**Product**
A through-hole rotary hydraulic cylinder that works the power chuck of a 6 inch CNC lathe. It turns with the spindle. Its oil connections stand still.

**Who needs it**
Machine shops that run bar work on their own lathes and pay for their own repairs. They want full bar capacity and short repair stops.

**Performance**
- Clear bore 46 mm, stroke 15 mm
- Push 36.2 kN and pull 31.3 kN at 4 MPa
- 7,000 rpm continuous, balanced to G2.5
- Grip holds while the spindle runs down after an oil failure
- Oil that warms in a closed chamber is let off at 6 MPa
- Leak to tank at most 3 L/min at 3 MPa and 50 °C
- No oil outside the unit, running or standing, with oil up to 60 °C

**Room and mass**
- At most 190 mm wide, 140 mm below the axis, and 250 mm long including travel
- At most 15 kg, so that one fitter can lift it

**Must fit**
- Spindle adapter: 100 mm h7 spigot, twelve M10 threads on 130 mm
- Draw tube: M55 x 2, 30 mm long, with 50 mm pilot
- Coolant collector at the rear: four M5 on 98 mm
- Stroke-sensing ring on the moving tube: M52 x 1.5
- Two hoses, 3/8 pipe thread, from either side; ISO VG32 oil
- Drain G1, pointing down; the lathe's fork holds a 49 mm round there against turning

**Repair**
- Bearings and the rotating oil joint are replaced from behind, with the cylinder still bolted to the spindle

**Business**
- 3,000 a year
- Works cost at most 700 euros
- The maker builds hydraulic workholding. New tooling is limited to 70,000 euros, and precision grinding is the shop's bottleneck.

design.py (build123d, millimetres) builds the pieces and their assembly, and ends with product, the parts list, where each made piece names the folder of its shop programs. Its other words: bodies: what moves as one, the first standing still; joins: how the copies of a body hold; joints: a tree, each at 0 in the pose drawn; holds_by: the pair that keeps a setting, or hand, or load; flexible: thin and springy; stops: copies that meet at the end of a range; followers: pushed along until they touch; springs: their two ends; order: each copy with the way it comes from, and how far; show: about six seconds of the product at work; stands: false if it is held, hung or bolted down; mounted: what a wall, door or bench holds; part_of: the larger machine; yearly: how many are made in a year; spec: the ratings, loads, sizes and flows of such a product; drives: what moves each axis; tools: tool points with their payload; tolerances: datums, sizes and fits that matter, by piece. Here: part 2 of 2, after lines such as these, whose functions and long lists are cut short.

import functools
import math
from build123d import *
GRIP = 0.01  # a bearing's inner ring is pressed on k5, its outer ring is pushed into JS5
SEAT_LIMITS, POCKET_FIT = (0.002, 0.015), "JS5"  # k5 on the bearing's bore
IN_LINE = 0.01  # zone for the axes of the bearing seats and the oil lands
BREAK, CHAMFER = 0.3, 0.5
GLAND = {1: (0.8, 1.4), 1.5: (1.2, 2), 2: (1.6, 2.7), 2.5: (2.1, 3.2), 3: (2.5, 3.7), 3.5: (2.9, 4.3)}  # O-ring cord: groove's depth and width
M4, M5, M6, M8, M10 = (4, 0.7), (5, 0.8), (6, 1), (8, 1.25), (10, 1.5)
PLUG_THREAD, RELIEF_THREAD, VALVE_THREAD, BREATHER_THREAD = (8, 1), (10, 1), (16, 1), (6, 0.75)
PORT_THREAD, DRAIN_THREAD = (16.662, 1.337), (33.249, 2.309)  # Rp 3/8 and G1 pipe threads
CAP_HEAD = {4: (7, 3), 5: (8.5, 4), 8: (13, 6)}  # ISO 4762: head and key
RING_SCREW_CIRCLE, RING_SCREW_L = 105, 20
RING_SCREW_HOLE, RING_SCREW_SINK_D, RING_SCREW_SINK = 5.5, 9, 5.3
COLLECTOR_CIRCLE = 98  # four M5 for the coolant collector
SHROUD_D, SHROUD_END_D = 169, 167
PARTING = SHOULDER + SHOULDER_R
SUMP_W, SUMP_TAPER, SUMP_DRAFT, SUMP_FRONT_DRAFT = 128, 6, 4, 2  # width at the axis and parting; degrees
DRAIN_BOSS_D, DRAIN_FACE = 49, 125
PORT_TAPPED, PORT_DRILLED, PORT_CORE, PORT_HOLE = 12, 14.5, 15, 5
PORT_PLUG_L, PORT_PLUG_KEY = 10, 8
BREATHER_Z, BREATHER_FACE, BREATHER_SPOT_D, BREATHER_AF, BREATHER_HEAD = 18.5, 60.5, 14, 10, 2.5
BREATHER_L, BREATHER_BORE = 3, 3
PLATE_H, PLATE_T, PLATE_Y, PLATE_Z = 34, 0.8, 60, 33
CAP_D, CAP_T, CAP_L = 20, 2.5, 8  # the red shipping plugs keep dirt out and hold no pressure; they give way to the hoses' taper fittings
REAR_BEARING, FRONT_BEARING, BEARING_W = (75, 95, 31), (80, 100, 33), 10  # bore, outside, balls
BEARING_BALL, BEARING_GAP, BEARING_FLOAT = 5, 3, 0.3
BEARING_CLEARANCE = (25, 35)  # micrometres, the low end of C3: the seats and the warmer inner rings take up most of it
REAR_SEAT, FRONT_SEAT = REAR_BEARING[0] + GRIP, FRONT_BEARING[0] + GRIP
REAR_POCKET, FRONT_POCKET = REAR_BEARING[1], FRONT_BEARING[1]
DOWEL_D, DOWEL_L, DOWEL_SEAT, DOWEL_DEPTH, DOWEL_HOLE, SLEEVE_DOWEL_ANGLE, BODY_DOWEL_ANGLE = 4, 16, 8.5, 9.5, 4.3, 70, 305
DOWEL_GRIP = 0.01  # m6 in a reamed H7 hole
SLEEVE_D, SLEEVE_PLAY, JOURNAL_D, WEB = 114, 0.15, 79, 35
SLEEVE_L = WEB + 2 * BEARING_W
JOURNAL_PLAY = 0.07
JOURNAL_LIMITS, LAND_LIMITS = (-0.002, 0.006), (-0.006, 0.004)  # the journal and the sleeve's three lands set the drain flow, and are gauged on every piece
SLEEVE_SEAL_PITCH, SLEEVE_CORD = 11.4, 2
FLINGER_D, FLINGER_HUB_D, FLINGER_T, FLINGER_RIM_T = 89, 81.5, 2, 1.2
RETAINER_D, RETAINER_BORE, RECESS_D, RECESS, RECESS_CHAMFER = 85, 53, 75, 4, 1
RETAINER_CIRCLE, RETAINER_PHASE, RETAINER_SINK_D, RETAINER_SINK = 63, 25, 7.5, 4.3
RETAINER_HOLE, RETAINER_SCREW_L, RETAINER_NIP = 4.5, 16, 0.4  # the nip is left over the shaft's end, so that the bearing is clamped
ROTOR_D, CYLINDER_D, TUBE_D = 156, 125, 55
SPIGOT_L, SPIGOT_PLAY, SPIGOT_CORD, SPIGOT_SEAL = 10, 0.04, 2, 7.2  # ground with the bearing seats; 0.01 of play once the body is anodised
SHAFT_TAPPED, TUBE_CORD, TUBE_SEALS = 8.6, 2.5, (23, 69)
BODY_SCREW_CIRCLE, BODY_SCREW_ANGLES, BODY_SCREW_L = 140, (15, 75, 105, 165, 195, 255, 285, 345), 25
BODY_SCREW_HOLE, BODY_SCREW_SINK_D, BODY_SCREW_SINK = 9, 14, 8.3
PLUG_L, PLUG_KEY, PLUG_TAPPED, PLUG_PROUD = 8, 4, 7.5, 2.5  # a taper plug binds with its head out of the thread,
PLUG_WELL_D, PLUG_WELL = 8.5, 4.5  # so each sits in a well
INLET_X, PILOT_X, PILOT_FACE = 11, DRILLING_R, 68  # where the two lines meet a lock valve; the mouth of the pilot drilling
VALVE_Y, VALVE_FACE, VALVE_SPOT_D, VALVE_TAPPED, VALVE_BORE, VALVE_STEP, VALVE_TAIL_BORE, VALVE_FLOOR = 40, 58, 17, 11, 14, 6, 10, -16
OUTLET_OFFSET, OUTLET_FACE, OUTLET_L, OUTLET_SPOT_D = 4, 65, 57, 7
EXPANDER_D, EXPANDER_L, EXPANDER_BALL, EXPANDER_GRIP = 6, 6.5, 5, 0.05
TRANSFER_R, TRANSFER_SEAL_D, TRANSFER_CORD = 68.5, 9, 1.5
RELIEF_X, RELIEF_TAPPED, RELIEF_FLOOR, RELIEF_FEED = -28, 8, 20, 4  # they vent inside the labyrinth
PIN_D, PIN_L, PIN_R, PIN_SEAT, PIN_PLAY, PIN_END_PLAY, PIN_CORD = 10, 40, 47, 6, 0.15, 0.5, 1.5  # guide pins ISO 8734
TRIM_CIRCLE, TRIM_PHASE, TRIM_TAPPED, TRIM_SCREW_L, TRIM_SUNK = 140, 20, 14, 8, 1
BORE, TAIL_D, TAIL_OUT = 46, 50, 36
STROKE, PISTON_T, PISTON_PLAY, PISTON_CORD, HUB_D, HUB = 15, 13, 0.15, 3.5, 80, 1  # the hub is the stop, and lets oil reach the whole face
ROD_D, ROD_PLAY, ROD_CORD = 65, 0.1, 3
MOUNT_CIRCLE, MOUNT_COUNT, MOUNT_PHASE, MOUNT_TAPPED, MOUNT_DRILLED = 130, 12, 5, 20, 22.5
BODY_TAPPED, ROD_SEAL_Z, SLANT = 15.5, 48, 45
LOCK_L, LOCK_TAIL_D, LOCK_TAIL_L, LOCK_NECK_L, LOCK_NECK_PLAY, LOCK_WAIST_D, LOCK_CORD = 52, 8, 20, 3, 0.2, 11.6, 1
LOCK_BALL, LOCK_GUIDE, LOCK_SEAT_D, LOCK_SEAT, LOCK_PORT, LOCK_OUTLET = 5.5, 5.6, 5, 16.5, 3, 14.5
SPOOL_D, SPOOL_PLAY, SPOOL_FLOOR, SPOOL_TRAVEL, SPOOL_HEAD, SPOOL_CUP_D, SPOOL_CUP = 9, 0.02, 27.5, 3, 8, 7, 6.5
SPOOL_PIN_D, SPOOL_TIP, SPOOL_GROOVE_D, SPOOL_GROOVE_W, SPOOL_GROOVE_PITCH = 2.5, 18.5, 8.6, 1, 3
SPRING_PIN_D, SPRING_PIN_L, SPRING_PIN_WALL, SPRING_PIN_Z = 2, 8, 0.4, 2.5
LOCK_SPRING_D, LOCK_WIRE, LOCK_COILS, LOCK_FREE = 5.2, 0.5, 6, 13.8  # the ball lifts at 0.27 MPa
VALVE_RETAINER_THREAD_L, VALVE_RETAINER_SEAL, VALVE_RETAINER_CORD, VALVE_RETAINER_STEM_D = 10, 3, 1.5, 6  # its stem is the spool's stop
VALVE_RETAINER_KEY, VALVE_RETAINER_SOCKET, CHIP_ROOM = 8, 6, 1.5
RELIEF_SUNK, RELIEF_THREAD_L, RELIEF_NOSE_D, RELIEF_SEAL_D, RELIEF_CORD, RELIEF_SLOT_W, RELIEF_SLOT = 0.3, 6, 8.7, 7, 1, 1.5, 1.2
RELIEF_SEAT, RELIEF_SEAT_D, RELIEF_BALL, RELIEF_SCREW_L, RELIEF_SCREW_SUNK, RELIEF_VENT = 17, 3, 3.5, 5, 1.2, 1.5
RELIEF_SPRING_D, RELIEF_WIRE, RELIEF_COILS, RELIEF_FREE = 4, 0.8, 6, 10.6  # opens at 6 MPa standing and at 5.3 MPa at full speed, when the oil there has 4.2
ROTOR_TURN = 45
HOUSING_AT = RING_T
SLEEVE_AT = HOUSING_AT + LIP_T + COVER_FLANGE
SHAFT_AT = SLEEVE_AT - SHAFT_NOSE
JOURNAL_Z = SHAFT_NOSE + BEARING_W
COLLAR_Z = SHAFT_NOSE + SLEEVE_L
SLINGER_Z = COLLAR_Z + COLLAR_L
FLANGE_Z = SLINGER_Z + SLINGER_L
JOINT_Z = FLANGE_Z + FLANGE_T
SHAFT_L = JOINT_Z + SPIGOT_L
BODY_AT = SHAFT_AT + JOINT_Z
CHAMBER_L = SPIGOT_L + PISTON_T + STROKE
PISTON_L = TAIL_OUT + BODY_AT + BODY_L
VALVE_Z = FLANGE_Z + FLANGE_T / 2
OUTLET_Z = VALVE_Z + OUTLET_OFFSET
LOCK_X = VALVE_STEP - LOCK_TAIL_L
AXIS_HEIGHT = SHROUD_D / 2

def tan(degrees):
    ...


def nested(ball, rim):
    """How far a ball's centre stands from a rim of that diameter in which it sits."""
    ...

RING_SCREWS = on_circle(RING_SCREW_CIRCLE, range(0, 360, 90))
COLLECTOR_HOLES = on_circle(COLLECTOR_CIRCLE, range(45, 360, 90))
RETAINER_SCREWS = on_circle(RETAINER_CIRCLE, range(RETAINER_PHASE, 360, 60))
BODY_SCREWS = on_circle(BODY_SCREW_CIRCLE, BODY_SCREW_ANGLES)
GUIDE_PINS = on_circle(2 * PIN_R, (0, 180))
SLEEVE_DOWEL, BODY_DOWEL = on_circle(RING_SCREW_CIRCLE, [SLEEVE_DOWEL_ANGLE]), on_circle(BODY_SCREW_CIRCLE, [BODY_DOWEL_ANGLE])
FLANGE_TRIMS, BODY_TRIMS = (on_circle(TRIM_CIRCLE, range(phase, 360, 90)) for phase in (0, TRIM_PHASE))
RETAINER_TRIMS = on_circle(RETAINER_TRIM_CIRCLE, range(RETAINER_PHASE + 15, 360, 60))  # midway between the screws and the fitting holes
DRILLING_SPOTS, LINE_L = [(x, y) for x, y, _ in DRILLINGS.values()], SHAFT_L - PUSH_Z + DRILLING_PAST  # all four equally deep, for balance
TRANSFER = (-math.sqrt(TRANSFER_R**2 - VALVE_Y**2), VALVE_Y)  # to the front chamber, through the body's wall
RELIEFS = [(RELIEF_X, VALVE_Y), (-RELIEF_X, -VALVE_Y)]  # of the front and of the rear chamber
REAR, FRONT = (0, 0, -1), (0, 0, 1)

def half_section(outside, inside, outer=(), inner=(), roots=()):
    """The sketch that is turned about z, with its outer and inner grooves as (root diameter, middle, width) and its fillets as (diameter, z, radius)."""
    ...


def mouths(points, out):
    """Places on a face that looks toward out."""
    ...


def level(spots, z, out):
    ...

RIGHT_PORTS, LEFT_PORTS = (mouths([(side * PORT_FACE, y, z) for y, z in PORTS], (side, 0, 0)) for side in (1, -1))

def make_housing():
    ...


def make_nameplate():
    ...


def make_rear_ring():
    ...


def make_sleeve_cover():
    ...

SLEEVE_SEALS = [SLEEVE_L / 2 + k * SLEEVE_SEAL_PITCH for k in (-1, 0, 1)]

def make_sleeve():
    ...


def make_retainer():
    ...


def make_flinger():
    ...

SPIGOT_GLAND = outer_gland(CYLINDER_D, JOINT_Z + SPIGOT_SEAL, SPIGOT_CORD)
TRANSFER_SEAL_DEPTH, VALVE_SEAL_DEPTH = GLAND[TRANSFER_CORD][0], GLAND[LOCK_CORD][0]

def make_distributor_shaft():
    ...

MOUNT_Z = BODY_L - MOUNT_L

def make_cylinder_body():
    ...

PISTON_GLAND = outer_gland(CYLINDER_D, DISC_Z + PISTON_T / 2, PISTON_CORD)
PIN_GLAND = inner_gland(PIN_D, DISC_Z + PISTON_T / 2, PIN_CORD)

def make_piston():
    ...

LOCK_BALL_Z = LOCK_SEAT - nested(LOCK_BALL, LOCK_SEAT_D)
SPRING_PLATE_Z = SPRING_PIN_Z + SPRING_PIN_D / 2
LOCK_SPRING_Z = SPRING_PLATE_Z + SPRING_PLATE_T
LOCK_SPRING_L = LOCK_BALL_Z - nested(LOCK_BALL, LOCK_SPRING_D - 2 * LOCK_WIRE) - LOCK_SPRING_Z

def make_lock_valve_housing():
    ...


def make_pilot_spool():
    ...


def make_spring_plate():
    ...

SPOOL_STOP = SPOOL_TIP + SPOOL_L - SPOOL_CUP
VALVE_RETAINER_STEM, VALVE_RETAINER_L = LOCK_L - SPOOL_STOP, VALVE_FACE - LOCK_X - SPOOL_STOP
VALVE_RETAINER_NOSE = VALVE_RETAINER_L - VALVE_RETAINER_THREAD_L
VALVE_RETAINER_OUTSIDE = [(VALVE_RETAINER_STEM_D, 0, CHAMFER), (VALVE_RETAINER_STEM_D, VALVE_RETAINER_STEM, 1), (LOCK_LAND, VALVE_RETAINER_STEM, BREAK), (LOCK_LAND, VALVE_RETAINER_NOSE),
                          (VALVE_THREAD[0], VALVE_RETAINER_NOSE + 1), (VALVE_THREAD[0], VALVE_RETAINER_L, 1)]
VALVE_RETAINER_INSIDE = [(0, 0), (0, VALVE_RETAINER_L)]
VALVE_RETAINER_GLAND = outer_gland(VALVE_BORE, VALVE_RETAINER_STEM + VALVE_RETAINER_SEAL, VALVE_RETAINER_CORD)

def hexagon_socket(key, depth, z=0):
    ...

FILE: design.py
def make_valve_retainer():
    with BuildPart() as part:
        revolve(half_section(VALVE_RETAINER_OUTSIDE, VALVE_RETAINER_INSIDE, [VALVE_RETAINER_GLAND]), axis=Axis.Z)
        hexagon_socket(VALVE_RETAINER_KEY, VALVE_RETAINER_SOCKET, VALVE_RETAINER_L)
        with Locations((0, 0, VALVE_RETAINER_L)):
            Hole(VALVE_RETAINER_KEY / 2, VALVE_RETAINER_SOCKET + CHIP_ROOM)
    return part.part


RELIEF_L, RELIEF_SEAL_DEPTH = RELIEF_FLOOR - RELIEF_SUNK, GLAND[RELIEF_CORD][0]
RELIEF_SPRING_Z = RELIEF_SCREW_SUNK + RELIEF_SCREW_L
RELIEF_BODY_TAPPED = RELIEF_SPRING_Z + 1.5 * M5[1]
RELIEF_BALL_Z = RELIEF_SEAT - nested(RELIEF_BALL, RELIEF_SEAT_D)
RELIEF_SPRING_L = RELIEF_BALL_Z - nested(RELIEF_BALL, RELIEF_SPRING_D - 2 * RELIEF_WIRE) - RELIEF_SPRING_Z
RELIEF_OUTSIDE = [(RELIEF_THREAD[0], 0, 0.7), (RELIEF_THREAD[0], RELIEF_THREAD_L - 0.7), (RELIEF_NOSE_D, RELIEF_THREAD_L), (RELIEF_NOSE_D, RELIEF_L, 0.2)]
RELIEF_INSIDE = [(M5[0], 0), (M5[0], RELIEF_BODY_TAPPED), (M5[0] - M5[1], RELIEF_BODY_TAPPED), (M5[0] - M5[1], RELIEF_SEAT), (RELIEF_SEAT_D, RELIEF_SEAT),
                 (RELIEF_SEAT_D, RELIEF_L - RELIEF_SEAL_DEPTH), (RELIEF_SEAL_D, RELIEF_L - RELIEF_SEAL_DEPTH), (RELIEF_SEAL_D, RELIEF_L)]


def make_relief_valve_body():
    with BuildPart() as part:
        revolve(half_section(RELIEF_OUTSIDE, RELIEF_INSIDE), axis=Axis.Z)
        Box(2 * RELIEF_THREAD[0], RELIEF_SLOT_W, 2 * RELIEF_SLOT, mode=Mode.SUBTRACT)
    return part.part


def coil(outer, wire, length):
    with BuildPart() as part:
        with BuildSketch():
            Circle(outer / 2)
            Circle(outer / 2 - wire, mode=Mode.SUBTRACT)
        extrude(amount=length)
    return part.part


def make_lock_spring():
    return coil(LOCK_SPRING_D, LOCK_WIRE, LOCK_SPRING_L)


def make_relief_spring():
    return coil(RELIEF_SPRING_D, RELIEF_WIRE, RELIEF_SPRING_L)


# ---- Bought parts ----


def make_cap_screw(thread, length):
    d, (head, key) = thread[0], CAP_HEAD[thread[0]]
    with BuildPart() as part:
        revolve(half_section([(d, -length, 0.6 * thread[1]), (d, 0), (head, 0), (head, d, d / 10)], [(0, -length), (0, d)]), axis=Axis.Z)
        hexagon_socket(key, 0.55 * d, d)
    return part.part


def make_set_screw(thread, length, vent=0):
    with BuildPart() as part:
        revolve(half_section([(thread[0], -length, 0.6 * thread[1]), (thread[0], 0)], [(vent, -length), (vent, 0)]), axis=Axis.Z)
        hexagon_socket(thread[0] / 2, 0.4 * length)
    return part.part


def make_taper_plug(thread, length, key, proud=0):  # DIN 906, taper 1:16, as wrenched home: its head stands so much out of the thread
    d, pitch = thread
    with BuildPart() as part:
        revolve(half_section([(d - (length - proud) / 16, -length, 0.6 * pitch), (d + proud / 16, 0, 0.6 * pitch)], [(0, -length), (0, 0)]), axis=Axis.Z)
        hexagon_socket(key, length / 2)
    return part.part


def make_expander():  # as set, with its ball driven home
    with BuildPart() as part:
        revolve(half_section([(EXPANDER_D + EXPANDER_GRIP, -EXPANDER_L, BREAK), (EXPANDER_D + EXPANDER_GRIP, 0)], [(0, -EXPANDER_L), (0, 0)]), axis=Axis.Z)
        Hole(0.48 * EXPANDER_BALL, EXPANDER_L / 2)
        with Locations((0, 0, -EXPANDER_L / 2)):
            Sphere(EXPANDER_BALL / 2)
    return part.part


def make_shipping_plug():
    with BuildPart() as part:
        revolve(half_section([(PORT_THREAD[0], -CAP_L, 1), (PORT_THREAD[0], 0), (CAP_D, 0), (CAP_D, CAP_T, CHAMFER)], [(0, -CAP_L), (0, CAP_T)]), axis=Axis.Z)
        hexagon_socket(CAP_L, CAP_L, CAP_T)
    return part.part


def make_breather():
    with BuildPart() as part:
        with BuildSketch():
            RegularPolygon(BREATHER_AF / 2, 6, major_radius=False, rotation=30)
        extrude(amount=BREATHER_HEAD)
        Cylinder(BREATHER_THREAD[0] / 2, BREATHER_L, align=(Align.CENTER, Align.CENTER, Align.MAX))
        Cylinder(BREATHER_BORE / 2, BREATHER_L, align=(Align.CENTER, Align.CENTER, Align.MAX), mode=Mode.SUBTRACT)  # ends under the porous disc in the head
    return part.part


def bearing_ring(size, outer):
    pitch = (size[0] + size[1]) / 2
    bore, rim = (pitch + BEARING_GAP, size[1]) if outer else (size[0], pitch - BEARING_GAP)
    with BuildPart() as part:
        with BuildSketch(Plane.XZ) as sketch:
            with Locations(((bore + rim) / 4, BEARING_W / 2)):
                Rectangle((rim - bore) / 2, BEARING_W)
            chamfer(sketch.vertices(), 0.4)
            with Locations((pitch / 2, BEARING_W / 2)):
                Circle(0.52 * BEARING_BALL, mode=Mode.SUBTRACT)
        revolve(axis=Axis.Z)
    return part.part


def make_bearing_balls(size):
    radius = (size[0] + size[1]) / 4
    with BuildPart() as part:
        with BuildSketch(Plane.XZ), Locations((radius, BEARING_W / 2 + 0.2 * BEARING_BALL)):  # the cage
            Rectangle(0.35 * BEARING_BALL, 0.8 * BEARING_BALL)
        revolve(axis=Axis.Z)
        with Locations((0, 0, BEARING_W / 2)), PolarLocations(radius, size[2]):
            Sphere(BEARING_BALL / 2)
    return part.part


def make_dowel_pin(d, length):
    with BuildPart() as part:
        revolve(half_section([(d, 0, (0.05 * d, 0.2 * d)), (d, length, 0.08 * d)], [(0, 0), (0, length)]), axis=Axis.Z)
    return part.part


def make_spring_pin():
    bore = SPRING_PIN_D - 2 * SPRING_PIN_WALL
    with BuildPart() as part:
        revolve(half_section([(SPRING_PIN_D, -SPRING_PIN_L, 0.2), (SPRING_PIN_D, 0, 0.2)], [(bore, -SPRING_PIN_L), (bore, 0)]), axis=Axis.Z)
        Box(0.12 * SPRING_PIN_D, SPRING_PIN_D, SPRING_PIN_L, align=(Align.CENTER, Align.MAX, Align.MAX), mode=Mode.SUBTRACT)
    return part.part


def make_ball(diameter):
    with BuildPart() as part:
        Sphere(diameter / 2)
    return part.part


def make_o_ring(bore, cord):
    with BuildPart() as part:
        Torus((bore + cord) / 2, cord / 2)
    return part.part


O_RINGS = {"Sleeve O-ring": (110, SLEEVE_CORD), "Spigot O-ring": (121, SPIGOT_CORD), "Tube O-ring": (TUBE_D, TUBE_CORD), "Rod O-ring": (ROD_D, ROD_CORD), "Piston O-ring": (119, PISTON_CORD),
           "Pin O-ring": (PIN_D, PIN_CORD), "Valve O-ring": (11.5, VALVE_RETAINER_CORD), "Lock O-ring": (VALVE_TAIL_BORE, LOCK_CORD),
           "Relief O-ring": (RELIEF_SEAL_D - 2 * RELIEF_CORD, RELIEF_CORD), "Transfer O-ring": (TRANSFER_SEAL_D - 2 * TRANSFER_CORD, TRANSFER_CORD)}
STRETCH = {"Sleeve O-ring": 0.5, "Spigot O-ring": 0.5}  # these sit stretched in their grooves

# ---- Places ----

STILL = Pos(0, 0, AXIS_HEIGHT) * Rot(-90, 0, 0)
TURNING = STILL * Rot(0, 0, ROTOR_TURN)
HOUSING, SLEEVE = STILL * Pos(0, 0, HOUSING_AT), STILL * Pos(0, 0, SLEEVE_AT)
SHAFT, BODY, PISTON, RETAINER = (TURNING * Pos(0, 0, z) for z in (SHAFT_AT, BODY_AT, -TAIL_OUT, -RECESS))
BEARINGS = Pos(0, 0, SLEEVE_AT), Pos(0, 0, SLEEVE_AT + BEARING_W + WEB)
HALVES = [SHAFT * Rot(0, 0, angle) for angle in (0, 180)]  # the pull and the push side of the flange
LOCKS = [half * Plane(origin=(LOCK_X, VALVE_Y, VALVE_Z), x_dir=(0, 1, 0), z_dir=(1, 0, 0)).location for half in HALVES]
RELIEF_VALVES = [half * Pos(RELIEF_X, VALVE_Y, SLINGER_Z + RELIEF_SUNK) for half in HALVES]
DRILLING_PLUGS = [SHAFT * m for m in level(DRILLING_SPOTS, SHAFT_L - PLUG_WELL + PLUG_PROUD, FRONT)]
DRILLING_PLUGS += [half * m for half in HALVES for m in mouths([(PILOT_X, PILOT_FACE - PLUG_WELL + PLUG_PROUD, VALVE_Z)], (0, 1, 0))]
OUTLET_PLUGS = [half * m for half in HALVES for m in mouths([(-OUTLET_FACE, VALVE_Y, OUTLET_Z)], (-1, 0, 0))]
CLOCKING_PINS = [SLEEVE * level(SLEEVE_DOWEL, DOWEL_SEAT, REAR)[0], BODY * level(BODY_DOWEL, DOWEL_SEAT, REAR)[0]]
BALANCING_SCREWS = [SHAFT * m for m in level(FLANGE_TRIMS, FLANGE_Z + TRIM_SUNK, REAR)] + [RETAINER * m for m in level(RETAINER_TRIMS, RECESS + TRIM_SUNK, REAR)] + [BODY * m for m in level(BODY_TRIMS, MOUNT_Z - TRIM_SUNK, FRONT)]
PLATE_X = SUMP_W / 2 - PLATE_Y * tan(SUMP_TAPER) - (PARTING - PLATE_Z) * tan(SUMP_DRAFT)
NAMEPLATE = HOUSING * Plane(origin=(-PLATE_X, -PLATE_Y, PLATE_Z), x_dir=(-tan(SUMP_DRAFT), 0, 1), z_dir=(-1, -tan(SUMP_TAPER), -tan(SUMP_DRAFT))).location
FLIP = Rot(180, 0, 0)

if __name__ == "__main__":
    o_ring = {name: make_o_ring(bore + STRETCH.get(name, 0), cord) for name, (bore, cord) in O_RINGS.items()}
    ring_screw, retainer_screw, body_screw = make_cap_screw(M5, RING_SCREW_L), make_cap_screw(M4, RETAINER_SCREW_L), make_cap_screw(M8, BODY_SCREW_L)
    drilling_plug, port_plug, shipping_plug = make_taper_plug(PLUG_THREAD, PLUG_L, PLUG_KEY, PLUG_PROUD), make_taper_plug(PORT_THREAD, PORT_PLUG_L, PORT_PLUG_KEY), make_shipping_plug()
    outlet_plug, relief_screw = make_expander(), make_set_screw(M5, RELIEF_SCREW_L, RELIEF_VENT)
    lock_housing, spool, spring_plate, lock_spring, valve_retainer = make_lock_valve_housing(), make_pilot_spool(), make_spring_plate(), make_lock_spring(), make_valve_retainer()
    relief_body, relief_spring, lock_ball, relief_ball = make_relief_valve_body(), make_relief_spring(), make_ball(LOCK_BALL), make_ball(RELIEF_BALL)
    guide_pin, clocking_pin, spring_pin, balancing_screw = make_dowel_pin(PIN_D, PIN_L), make_dowel_pin(DOWEL_D + DOWEL_GRIP, DOWEL_L), make_spring_pin(), make_set_screw(M6, TRIM_SCREW_L)
    assembly = Compound(children=[
        HOUSING * make_housing(),  # Housing-1
        STILL * make_rear_ring(),  # Rear ring-1
        *[STILL * m * ring_screw for m in level(RING_SCREWS, RING_SCREW_SINK, REAR)],  # Ring screw
        STILL * make_sleeve_cover(),  # Sleeve cover-1
        SLEEVE * make_sleeve(),  # Sleeve-1
        *[SLEEVE * Pos(0, 0, z) * o_ring["Sleeve O-ring"] for z in SLEEVE_SEALS],  # Sleeve O-ring
        *[HOUSING * m * shipping_plug for m in RIGHT_PORTS],  # Shipping plug
        *[HOUSING * m * port_plug for m in LEFT_PORTS],  # Port plug
        HOUSING * Pos(0, BREATHER_FACE, BREATHER_Z) * Rot(-90, 0, 0) * make_breather(),  # Breather-1
        NAMEPLATE * make_nameplate(),  # Nameplate-1
        STILL * BEARINGS[0] * bearing_ring(REAR_BEARING, True),  # Rear bearing outer ring-1
        TURNING * BEARINGS[0] * bearing_ring(REAR_BEARING, False),  # Rear bearing inner ring-1
        TURNING * BEARINGS[0] * make_bearing_balls(REAR_BEARING),  # Rear bearing balls-1
        STILL * BEARINGS[1] * bearing_ring(FRONT_BEARING, True),  # Front bearing outer ring-1
        TURNING * BEARINGS[1] * bearing_ring(FRONT_BEARING, False),  # Front bearing inner ring-1
        TURNING * BEARINGS[1] * make_bearing_balls(FRONT_BEARING),  # Front bearing balls-1
        SHAFT * make_distributor_shaft(),  # Distributor shaft-1
        RETAINER * make_retainer(),  # Retainer-1
        *[RETAINER * m * retainer_screw for m in level(RETAINER_SCREWS, RECESS + RETAINER_SINK, REAR)],  # Retainer screw
        TURNING * Pos(0, 0, SLEEVE_AT - FLINGER_T) * make_flinger(),  # Flinger-1
        *[place * drilling_plug for place in DRILLING_PLUGS],  # Drilling plug
        *[place * outlet_plug for place in OUTLET_PLUGS],  # Outlet plug
        *[SHAFT * Pos(0, 0, z) * o_ring["Tube O-ring"] for z in TUBE_SEALS],  # Tube O-ring
        SHAFT * Pos(0, 0, SPIGOT_GLAND[1]) * o_ring["Spigot O-ring"],  # Spigot O-ring-1
        SHAFT * Pos(*TRANSFER, JOINT_Z - TRANSFER_SEAL_DEPTH / 2) * o_ring["Transfer O-ring"],  # Transfer O-ring-1
        BODY * make_cylinder_body(),  # Cylinder body-1
        *[SHAFT * m * body_screw for m in level(BODY_SCREWS, FLANGE_Z + BODY_SCREW_SINK, REAR)],  # Body screw
        BODY * Pos(0, 0, ROD_SEAL_Z) * o_ring["Rod O-ring"],  # Rod O-ring-1
        *[BODY * m * guide_pin for m in level(GUIDE_PINS, CHAMBER_L + PIN_SEAT, REAR)],  # Guide pin
        *[place * clocking_pin for place in CLOCKING_PINS],  # Clocking pin
        *[place * balancing_screw for place in BALANCING_SCREWS],  # Balancing screw
        PISTON * make_piston(),  # Piston-1
        PISTON * Pos(0, 0, PISTON_GLAND[1]) * o_ring["Piston O-ring"],  # Piston O-ring-1
        *[PISTON * Pos(x, y, PIN_GLAND[1]) * o_ring["Pin O-ring"] for x, y in GUIDE_PINS],  # Pin O-ring
        *[lock * lock_housing for lock in LOCKS],  # Lock valve housing
        *[lock * Pos(0, 0, SPOOL_TIP) * spool for lock in LOCKS],  # Pilot spool
        *[lock * Pos(0, 0, LOCK_BALL_Z) * lock_ball for lock in LOCKS],  # Lock ball
        *[lock * Pos(0, 0, LOCK_SPRING_Z) * lock_spring for lock in LOCKS],  # Lock spring
        *[lock * Pos(0, 0, SPRING_PLATE_Z) * spring_plate for lock in LOCKS],  # Spring plate
        *[lock * Pos(SPRING_PIN_L / 2, 0, SPRING_PIN_Z) * Rot(0, 90, 0) * spring_pin for lock in LOCKS],  # Spring pin
        *[lock * Pos(0, 0, SPOOL_STOP) * valve_retainer for lock in LOCKS],  # Valve retainer
        *[lock * Pos(0, 0, LOCK_L + VALVE_RETAINER_SEAL) * o_ring["Valve O-ring"] for lock in LOCKS],  # Valve O-ring
        *[lock * Pos(0, 0, LOCK_TAIL_L - VALVE_SEAL_DEPTH / 2) * o_ring["Lock O-ring"] for lock in LOCKS],  # Lock O-ring
        *[place * relief_body for place in RELIEF_VALVES],  # Relief valve body
        *[place * Pos(0, 0, RELIEF_BALL_Z) * relief_ball for place in RELIEF_VALVES],  # Relief ball
        *[place * Pos(0, 0, RELIEF_SPRING_Z) * relief_spring for place in RELIEF_VALVES],  # Relief spring
        *[place * Pos(0, 0, RELIEF_SCREW_SUNK) * FLIP * relief_screw for place in RELIEF_VALVES],  # Relief screw
        *[place * Pos(0, 0, RELIEF_L - RELIEF_SEAL_DEPTH / 2) * o_ring["Relief O-ring"] for place in RELIEF_VALVES],  # Relief O-ring
    ])


def copies(name, count):
    return [f"{name}-{k + 1}" for k in range(count)]


def spot(place, x=0, y=0, z=0):
    return list((place * Pos(x, y, z)).position)


def way(place, x=0, y=0, z=1):
    return list((place * Pos(x, y, z)).position - place.position)


def thread(size, start, end, male=True, **more):
    return {"male": male, "d": size[0], "pitch": size[1], "from": list(start), "to": list(end), **more}


def put(names, direction, travel):
    return {"put": [names] if isinstance(names, str) else names, "from": direction, "travel": travel}


def made(folder, material, finish, **more):
    return {"folder": folder, "material": material, "finish": finish, **more}


def ground_to(diameter, z, size):
    return {"at": [diameter / 2, 0, z], "size": size, "position": IN_LINE}


def bearing(name, size, rating, grams):
    sold_as = f"thin section bearing {size[0]} x {size[1]} x {BEARING_W}, radial, {rating} kN, clearance {BEARING_CLEARANCE[0]} to {BEARING_CLEARANCE[1]} um"
    return {f"{name} {part}": {"bought": sold_as, "material": "bearing steel", "finish": "ground steel", "grams": g} for part, g in zip(("outer ring", "inner ring", "balls"), grams)}


def bearing_parts(name):
    return [f"{name} {part}-1" for part in ("outer ring", "inner ring", "balls")]


def lock_valve_steps(k):
    lock, n = LOCKS[k], k + 1
    out, back = way(lock), way(lock, z=-1)
    return [
        {"group": f"lock valve {n}", "steps": [
            {"put": [f"Lock valve housing-{n}"]},
            put(f"Lock ball-{n}", back, 25), put(f"Lock spring-{n}", back, 20), put(f"Spring plate-{n}", back, 10), put(f"Spring pin-{n}", way(lock, 1, 0, 0), 12),
            put(f"Pilot spool-{n}", out, 50), put(f"Lock O-ring-{n}", back, 25)]},
        put(f"@lock valve {n}", out, 100),
        {"group": f"valve retainer {n}", "steps": [{"put": [f"Valve retainer-{n}"]}, put(f"Valve O-ring-{n}", back, 28)]},
        put(f"@valve retainer {n}", out, 60),
    ]


def relief_valve_steps(n):
    return [
        {"group": f"relief valve {n}", "steps": [
            {"put": [f"Relief valve body-{n}"]},
            put(f"Relief ball-{n}", BACK, 20), put(f"Relief spring-{n}", BACK, 18), put(f"Relief screw-{n}", BACK, 8), put(f"Relief O-ring-{n}", FORTH, 5)]},
        put(f"@relief valve {n}", BACK, 90),
    ]


BACK, FORTH, CENTRE = [0, -1, 0], [0, 1, 0], [0, 0, AXIS_HEIGHT]
PRESSURE, RELIEF_PRESSURE = 4, 6  # MPa
PULL_FORCE, PUSH_FORCE = 31300, 36200  # N, as rated; the areas are 88 and 97 cm2
SIDES = {1: "pull", 2: "push"}
RELIEF_HOLES = [thread(RELIEF_THREAD, (x, y, SLINGER_Z), (x, y, SLINGER_Z + RELIEF_TAPPED), False) for x, y in RELIEFS]
VALVE_HOLES = [thread(VALVE_THREAD, (s * VALVE_FACE, s * VALVE_Y, VALVE_Z), (s * (VALVE_FACE - VALVE_TAPPED), s * VALVE_Y, VALVE_Z), False) for s in (1, -1)]

product = {
    "name": "Through-hole rotary hydraulic chuck cylinder, 46 mm bore",
    "yearly": 3000,
    "part_of": "CNC lathe",
    "stands": False,
    "mounted": ["Cylinder body-1"],  # the body bolts to the spindle and turns with it; the housing hangs on the bearings, and only a loose fork keeps it still
    "pieces": {
        "Housing": made("housing", "aluminium A356", "#8b8e94 blasted cast aluminium"),
        "Rear ring": made("rear_ring", "aluminium 6061-T6", "bright aluminium"),
        "Sleeve cover": made("sleeve_cover", "steel C45", "blackened steel"),
        "Sleeve": made("sleeve", "ductile iron", "cast iron"),
        "Nameplate": made("nameplate", "aluminium 5052-H32", "black anodised aluminium"),
        "Distributor shaft": made("distributor_shaft", "alloy steel 42CrMo4", "blackened steel", threads=RELIEF_HOLES + VALVE_HOLES),
        "Cylinder body": made("cylinder_body", "aluminium 7075-T6", "dark grey anodised aluminium"),
        "Piston": made("piston", "alloy steel 42CrMo4", "ground steel", inside="blackened steel"),
        "Retainer": made("retainer", "steel C45", "blackened steel"),
        "Flinger": made("flinger", "steel C45", "blackened steel"),
        "Lock valve housing": made("lock_valve_housing", "alloy steel 42CrMo4", "ground steel"),
        "Pilot spool": made("pilot_spool", "bearing steel 100Cr6", "ground steel"),
        "Spring plate": made("spring_plate", "free-cutting steel 11SMnPb30", "steel"),
        "Valve retainer": made("valve_retainer", "free-cutting steel 11SMnPb30", "blackened steel", threads=[thread(VALVE_THREAD, (0, 0, VALVE_RETAINER_NOSE), (0, 0, VALVE_RETAINER_L))]),
        "Relief valve body": made("relief_valve_body", "alloy steel 42CrMo4", "blackened steel", threads=[thread(RELIEF_THREAD, (0, 0, 0), (0, 0, RELIEF_THREAD_L))]),
        "Lock spring": made("lock_spring", "spring steel", "spring steel"),
        "Relief spring": made("relief_spring", "spring steel", "spring steel"),
        **bearing("Rear bearing", REAR_BEARING, 14, (66, 59, 18)),
        **bearing("Front bearing", FRONT_BEARING, 15, (70, 63, 19)),
        "Ring screw": {"bought": f"ISO4762 M5x{RING_SCREW_L}", "finish": "blackened steel"},
        "Retainer screw": {"bought": f"ISO4762 M4x{RETAINER_SCREW_L}", "finish": "blackened steel"},
        "Body screw": {"bought": f"ISO4762 M8x{BODY_SCREW_L}", "finish": "blackened steel"},
        "Outlet plug": {"bought": f"ball expander sealing plug {EXPANDER_D} x {EXPANDER_L}, steel, 350 bar", "material": "steel", "finish": "zinc steel", "grams": 1.1},
        "Relief screw": {"bought": f"vented set screw M5x{RELIEF_SCREW_L} with locking patch", "material": "steel", "finish": "blackened steel", "grams": 0.4, "threads": [thread(M5, (0, 0, 0), (0, 0, -RELIEF_SCREW_L))]},
        "Drilling plug": {"bought": "taper screw plug DIN906 M8x1, steel, hexagon socket 4", "material": "mild steel S235", "finish": "blackened steel", "grams": 2.5,
                          "threads": [thread(PLUG_THREAD, (0, 0, 0), (0, 0, -PLUG_L), taper="1:16")]},
        "Port plug": {"bought": "taper screw plug DIN906 R3/8, steel, hexagon socket 8", "material": "mild steel S235", "finish": "blackened steel", "grams": 13.6,
                      "threads": [thread(PORT_THREAD, (0, 0, 0), (0, 0, -PORT_PLUG_L), taper="1:16")]},
        "Shipping plug": {"bought": "threaded protection plug G3/8, polyethylene", "material": "LDPE", "finish": "#a01838 plastic", "grams": 1.8, "threads": [thread(PORT_THREAD, (0, 0, 0), (0, 0, -CAP_L))]},
        "Breather": {"bought": "flat sintered breather vent M6x0.75", "material": "brass", "finish": "#26262a blackened brass", "grams": 2, "threads": [thread(BREATHER_THREAD, (0, 0, 0), (0, 0, -BREATHER_L))]},
        "Guide pin": {"bought": "hardened dowel pin 10 m6 x 40, steel, ISO 8734", "material": "hardened steel, 60 HRC", "finish": "ground steel", "grams": 24.7},
        "Clocking pin": {"bought": "hardened dowel pin 4 m6 x 16, steel, ISO 8734", "material": "hardened steel, 60 HRC", "finish": "ground steel", "grams": 1.6},
        "Balancing screw": {"bought": f"ISO4026 M6x{TRIM_SCREW_L}", "finish": "blackened steel"},
        "Spring pin": {"bought": "slotted spring pin ISO 8752 2 x 8, heavy duty, 2.82 kN", "material": "spring steel", "finish": "oiled spring steel", "grams": 0.12, "flexible": True},
        "Lock ball": {"bought": f"silicon nitride ball {LOCK_BALL}, grade 10", "material": "silicon nitride ceramic", "finish": "black ceramic", "grams": 0.28},
        "Relief ball": {"bought": f"BALL {RELIEF_BALL}"},
        **{name: {"bought": f"ORING {bore:g}x{cord:g}", "material": "rubber NBR", "finish": "black rubber"} for name, (bore, cord) in O_RINGS.items()},
    },
    "bodies": {
        "housing": ["Housing-1"],
        "rotor": ["Distributor shaft-1", "Cylinder body-1", "Retainer-1", "Flinger-1", "Spigot O-ring-1", "Transfer O-ring-1", "Rod O-ring-1", "Clocking pin-2",
                  *bearing_parts("Rear bearing")[1:], *bearing_parts("Front bearing")[1:], *copies("Retainer screw", 6), *copies("Body screw", 8), *copies("Drilling plug", 6), *copies("Balancing screw", 14),
                  *[c for name in ("Valve O-ring", "Lock O-ring", "Outlet plug", "Tube O-ring", "Guide pin", "Lock valve housing", "Lock spring", "Spring plate", "Spring pin", "Valve retainer",
                                   "Relief valve body", "Relief ball", "Relief spring", "Relief screw", "Relief O-ring") for c in copies(name, 2)]],
        "piston": ["Piston-1", "Piston O-ring-1", *copies("Pin O-ring", 2)],
        **{f"{side} spool": [f"Pilot spool-{n}"] for n, side in SIDES.items()},
        **{f"{side} ball": [f"Lock ball-{n}"] for n, side in SIDES.items()},
    },
    # All screws, plugs and valves in the rotor, the port plugs and the breather go in with thread locker or sealant, which isn't listed
    "joins": [
        ["Nameplate-1", "Housing-1", "glue"],
        *[[f"Guide pin-{n}", "Cylinder body-1", "press"] for n in SIDES],
        ["Clocking pin-1", "Sleeve-1", "press"],
        ["Clocking pin-2", "Cylinder body-1", "press"],
        *[[f"Spring pin-{n}", f"Lock valve housing-{n}", "press"] for n in SIDES],
        *[[f"Outlet plug-{n}", "Distributor shaft-1", "press"] for n in SIDES],  # it slips in and is expanded by its ball
        *[[f"{end} bearing inner ring-1", "Distributor shaft-1", "press"] for end in ("Rear", "Front")],
    ],
    "joints": [
        {"name": "spin", "type": "hinge", "on": "housing", "moves": "rotor", "at": CENTRE, "axis": FORTH},
        {"name": "stroke", "type": "slide", "on": "rotor", "moves": "piston", "at": CENTRE, "axis": FORTH, "range": [0, STROKE]},
        *[{"name": f"{side} pilot", "type": "slide", "on": "rotor", "moves": f"{side} spool", "at": spot(LOCKS[n - 1], z=SPOOL_FLOOR), "axis": way(LOCKS[n - 1], z=-1), "range": [0, SPOOL_TRAVEL], "holds_by": "load"}
          for n, side in SIDES.items()],
        *[{"name": f"{side} lock", "type": "slide", "on": "rotor", "moves": f"{side} ball", "at": spot(LOCKS[n - 1], z=LOCK_BALL_Z), "axis": way(LOCKS[n - 1], z=-1), "range": [0, SPOOL_TRAVEL]}
          for n, side in SIDES.items()],
    ],
    "stops": [
        {"joint": "stroke", "at": 0, "between": ["Piston-1", "Distributor shaft-1"]},
        {"joint": "stroke", "at": STROKE, "between": ["Piston-1", "Cylinder body-1"]},
        *[{"joint": f"{side} pilot", "at": at, "between": [f"Pilot spool-{n}", f"{stop}-{n}"]} for n, side in SIDES.items() for at, stop in ((0, "Valve retainer"), (SPOOL_TRAVEL, "Lock valve housing"))],
    ],
    "followers": [{"joint": f"{side} lock", "between": [f"Lock ball-{n}", f"Pilot spool-{n}"], "toward": -1} for n, side in SIDES.items()],
    "springs": [{"copy": f"Lock spring-{n}", "from": ["rotor", spot(LOCKS[n - 1], z=LOCK_SPRING_Z)], "to": [f"{side} ball", spot(LOCKS[n - 1], z=LOCK_SPRING_Z + LOCK_SPRING_L)]} for n, side in SIDES.items()],
    # The lathe's spindle turns the rotor, so that axis has no drive here. The only supply is oil at 4 MPa, through two hoses; there are no cables.
    "drives": [{"joint": "stroke", "by": ["Cylinder body-1", "Piston-1"], "rated": PULL_FORCE, "peak": PUSH_FORCE, "speed": 20, "brake": True}],
    "tools": [{"on": "Piston-1", "at": spot(PISTON, z=PISTON_L), "payload_kg": 3}],  # the draw tube's estimated mass; the working load is the drive's force

    "order": [
        {"put": ["Cylinder body-1"]},
        put("Rod O-ring-1", FORTH, 25),
        put(copies("Guide pin", 2), BACK, 50),
        put("Clocking pin-2", BACK, 15),
        {"group": "piston", "steps": [{"put": ["Piston-1"]}, put("Piston O-ring-1", FORTH, 55), put(copies("Pin O-ring", 2), FORTH, 55)]},
        put("@piston", BACK, 75),
        {"group": "shaft", "steps": [
            {"put": ["Distributor shaft-1"]},
            *[put(name, way(place), 20) for name, place in zip(copies("Drilling plug", 6) + copies("Outlet plug", 2), DRILLING_PLUGS + OUTLET_PLUGS)],
            *lock_valve_steps(0), *lock_valve_steps(1), *relief_valve_steps(1), *relief_valve_steps(2),
            put("Tube O-ring-1", BACK, 30), put("Tube O-ring-2", FORTH, 40), put("Spigot O-ring-1", FORTH, 10), put("Transfer O-ring-1", FORTH, 15)]},
        put("@shaft", BACK, 155),
        put(copies("Body screw", 8), BACK, 40),
        put(bearing_parts("Front bearing"), BACK, 115),
        {"group": "sleeve", "steps": [{"put": ["Sleeve-1"]}, put("Clocking pin-1", BACK, 15), put("Sleeve O-ring-2", BACK, 40), put("Sleeve O-ring-1", BACK, 30), put("Sleeve O-ring-3", FORTH, 20)]},
        put("@sleeve", BACK, 115),
        put(bearing_parts("Rear bearing"), BACK, 70),
        put("Flinger-1", BACK, 60),
        put("Sleeve cover-1", BACK, 60),
        put("Retainer-1", BACK, 60),
        put(copies("Retainer screw", 6), BACK, 60),
        put(copies("Balancing screw", 14)[:10], BACK, 20),
        put(copies("Balancing screw", 14)[10:], FORTH, 20),
        put("Housing-1", BACK, 155),  # over two guide studs in the sleeve's screw holes, which bring the clocking pin to its hole
        put("Rear ring-1", BACK, 50),
        put(copies("Ring screw", 4), BACK, 30),
        put("Breather-1", [0, 0, -1], 30),
        put("Nameplate-1", way(NAMEPLATE), 40),
        put(copies("Port plug", 2), [-1, 0, 0], 25),
        put(copies("Shipping plug", 2), [1, 0, 0], 25),
    ],
    "show": [
        {"move": {"pull pilot": SPOOL_TRAVEL}, "seconds": 0.2},  # push pressure frees the front chamber
        {"move": {"stroke": STROKE}, "seconds": 1},  # the chuck opens
        {"move": {"pull pilot": 0, "push pilot": SPOOL_TRAVEL}, "seconds": 0.3},
        {"move": {"stroke": 0}, "seconds": 1},  # it grips the bar
        {"move": {"push pilot": 0}, "seconds": 0.2},
        {"move": {"spin": 1080}, "seconds": 3.3},  # the spindle runs
    ],
    "tolerances": {
        "Distributor shaft": {"datums": [[BODY_SCREW_CIRCLE / 2, 0, JOINT_Z], [(CYLINDER_D - SPIGOT_PLAY) / 2, 0, JOINT_Z + SPIGOT_L / 2], [*BODY_DOWEL[0], JOINT_Z - DOWEL_DEPTH / 2]],
                              "features": [ground_to(JOURNAL_D - JOURNAL_PLAY, JOURNAL_Z + WEB / 2, JOURNAL_LIMITS),
                                           *[ground_to(d, z - BEARING_W / 2, [round(limit - GRIP, 3) for limit in SEAT_LIMITS]) for d, z in ((REAR_SEAT, JOURNAL_Z), (FRONT_SEAT, COLLAR_Z))]]},
        "Sleeve": {"datums": [[*COLLECTOR_HOLES[0], 0], [FRONT_POCKET / 2, 0, SLEEVE_L - BEARING_W / 2], [*SLEEVE_DOWEL[0], DOWEL_DEPTH / 2]],
                   "features": [*[ground_to(JOURNAL_D, z, LAND_LIMITS) for z in SLEEVE_SEALS],
                                *[ground_to(d, z - BEARING_W / 2, POCKET_FIT) for d, z in ((REAR_POCKET, BEARING_W), (FRONT_POCKET, SLEEVE_L))]]},
    },
    "spec": {
        "size": [SHROUD_D, PISTON_L, AXIS_HEIGHT + DRAIN_FACE],
        "grams": 11900,
        "mates": [["Cylinder body-1", f"PCD {MOUNT_CIRCLE}"], ["Rear ring-1", f"PCD {COLLECTOR_CIRCLE}"], ["Piston-1", "M55x2"], ["Housing-1", "G3/8"], ["Housing-1", "G1"]],
        "loads": [{"in": "Cylinder body-1", "bar": 10 * RELIEF_PRESSURE}, {"joint": "stroke", "newtons": PUSH_FORCE}],
        # Oil flows in whenever it can lift the ball; the pilot opens and shuts the way back out of the chamber
        "flows": [{"of": "hydraulic oil", "bar": 10 * PRESSURE, "in": spot(HOUSING * port, z=-PORT_TAPPED), "out": chamber, "open": {f"{side} pilot": SPOOL_TRAVEL}, "shut": {f"{side} pilot": 0}, "bore": 4}
                  for side, port, chamber in (("push", RIGHT_PORTS[0], spot(SHAFT, *RELIEFS[1], JOINT_Z + SPIGOT_L / 2)), ("pull", RIGHT_PORTS[1], spot(BODY, *TRANSFER, CHAMBER_L)))],
    },
}
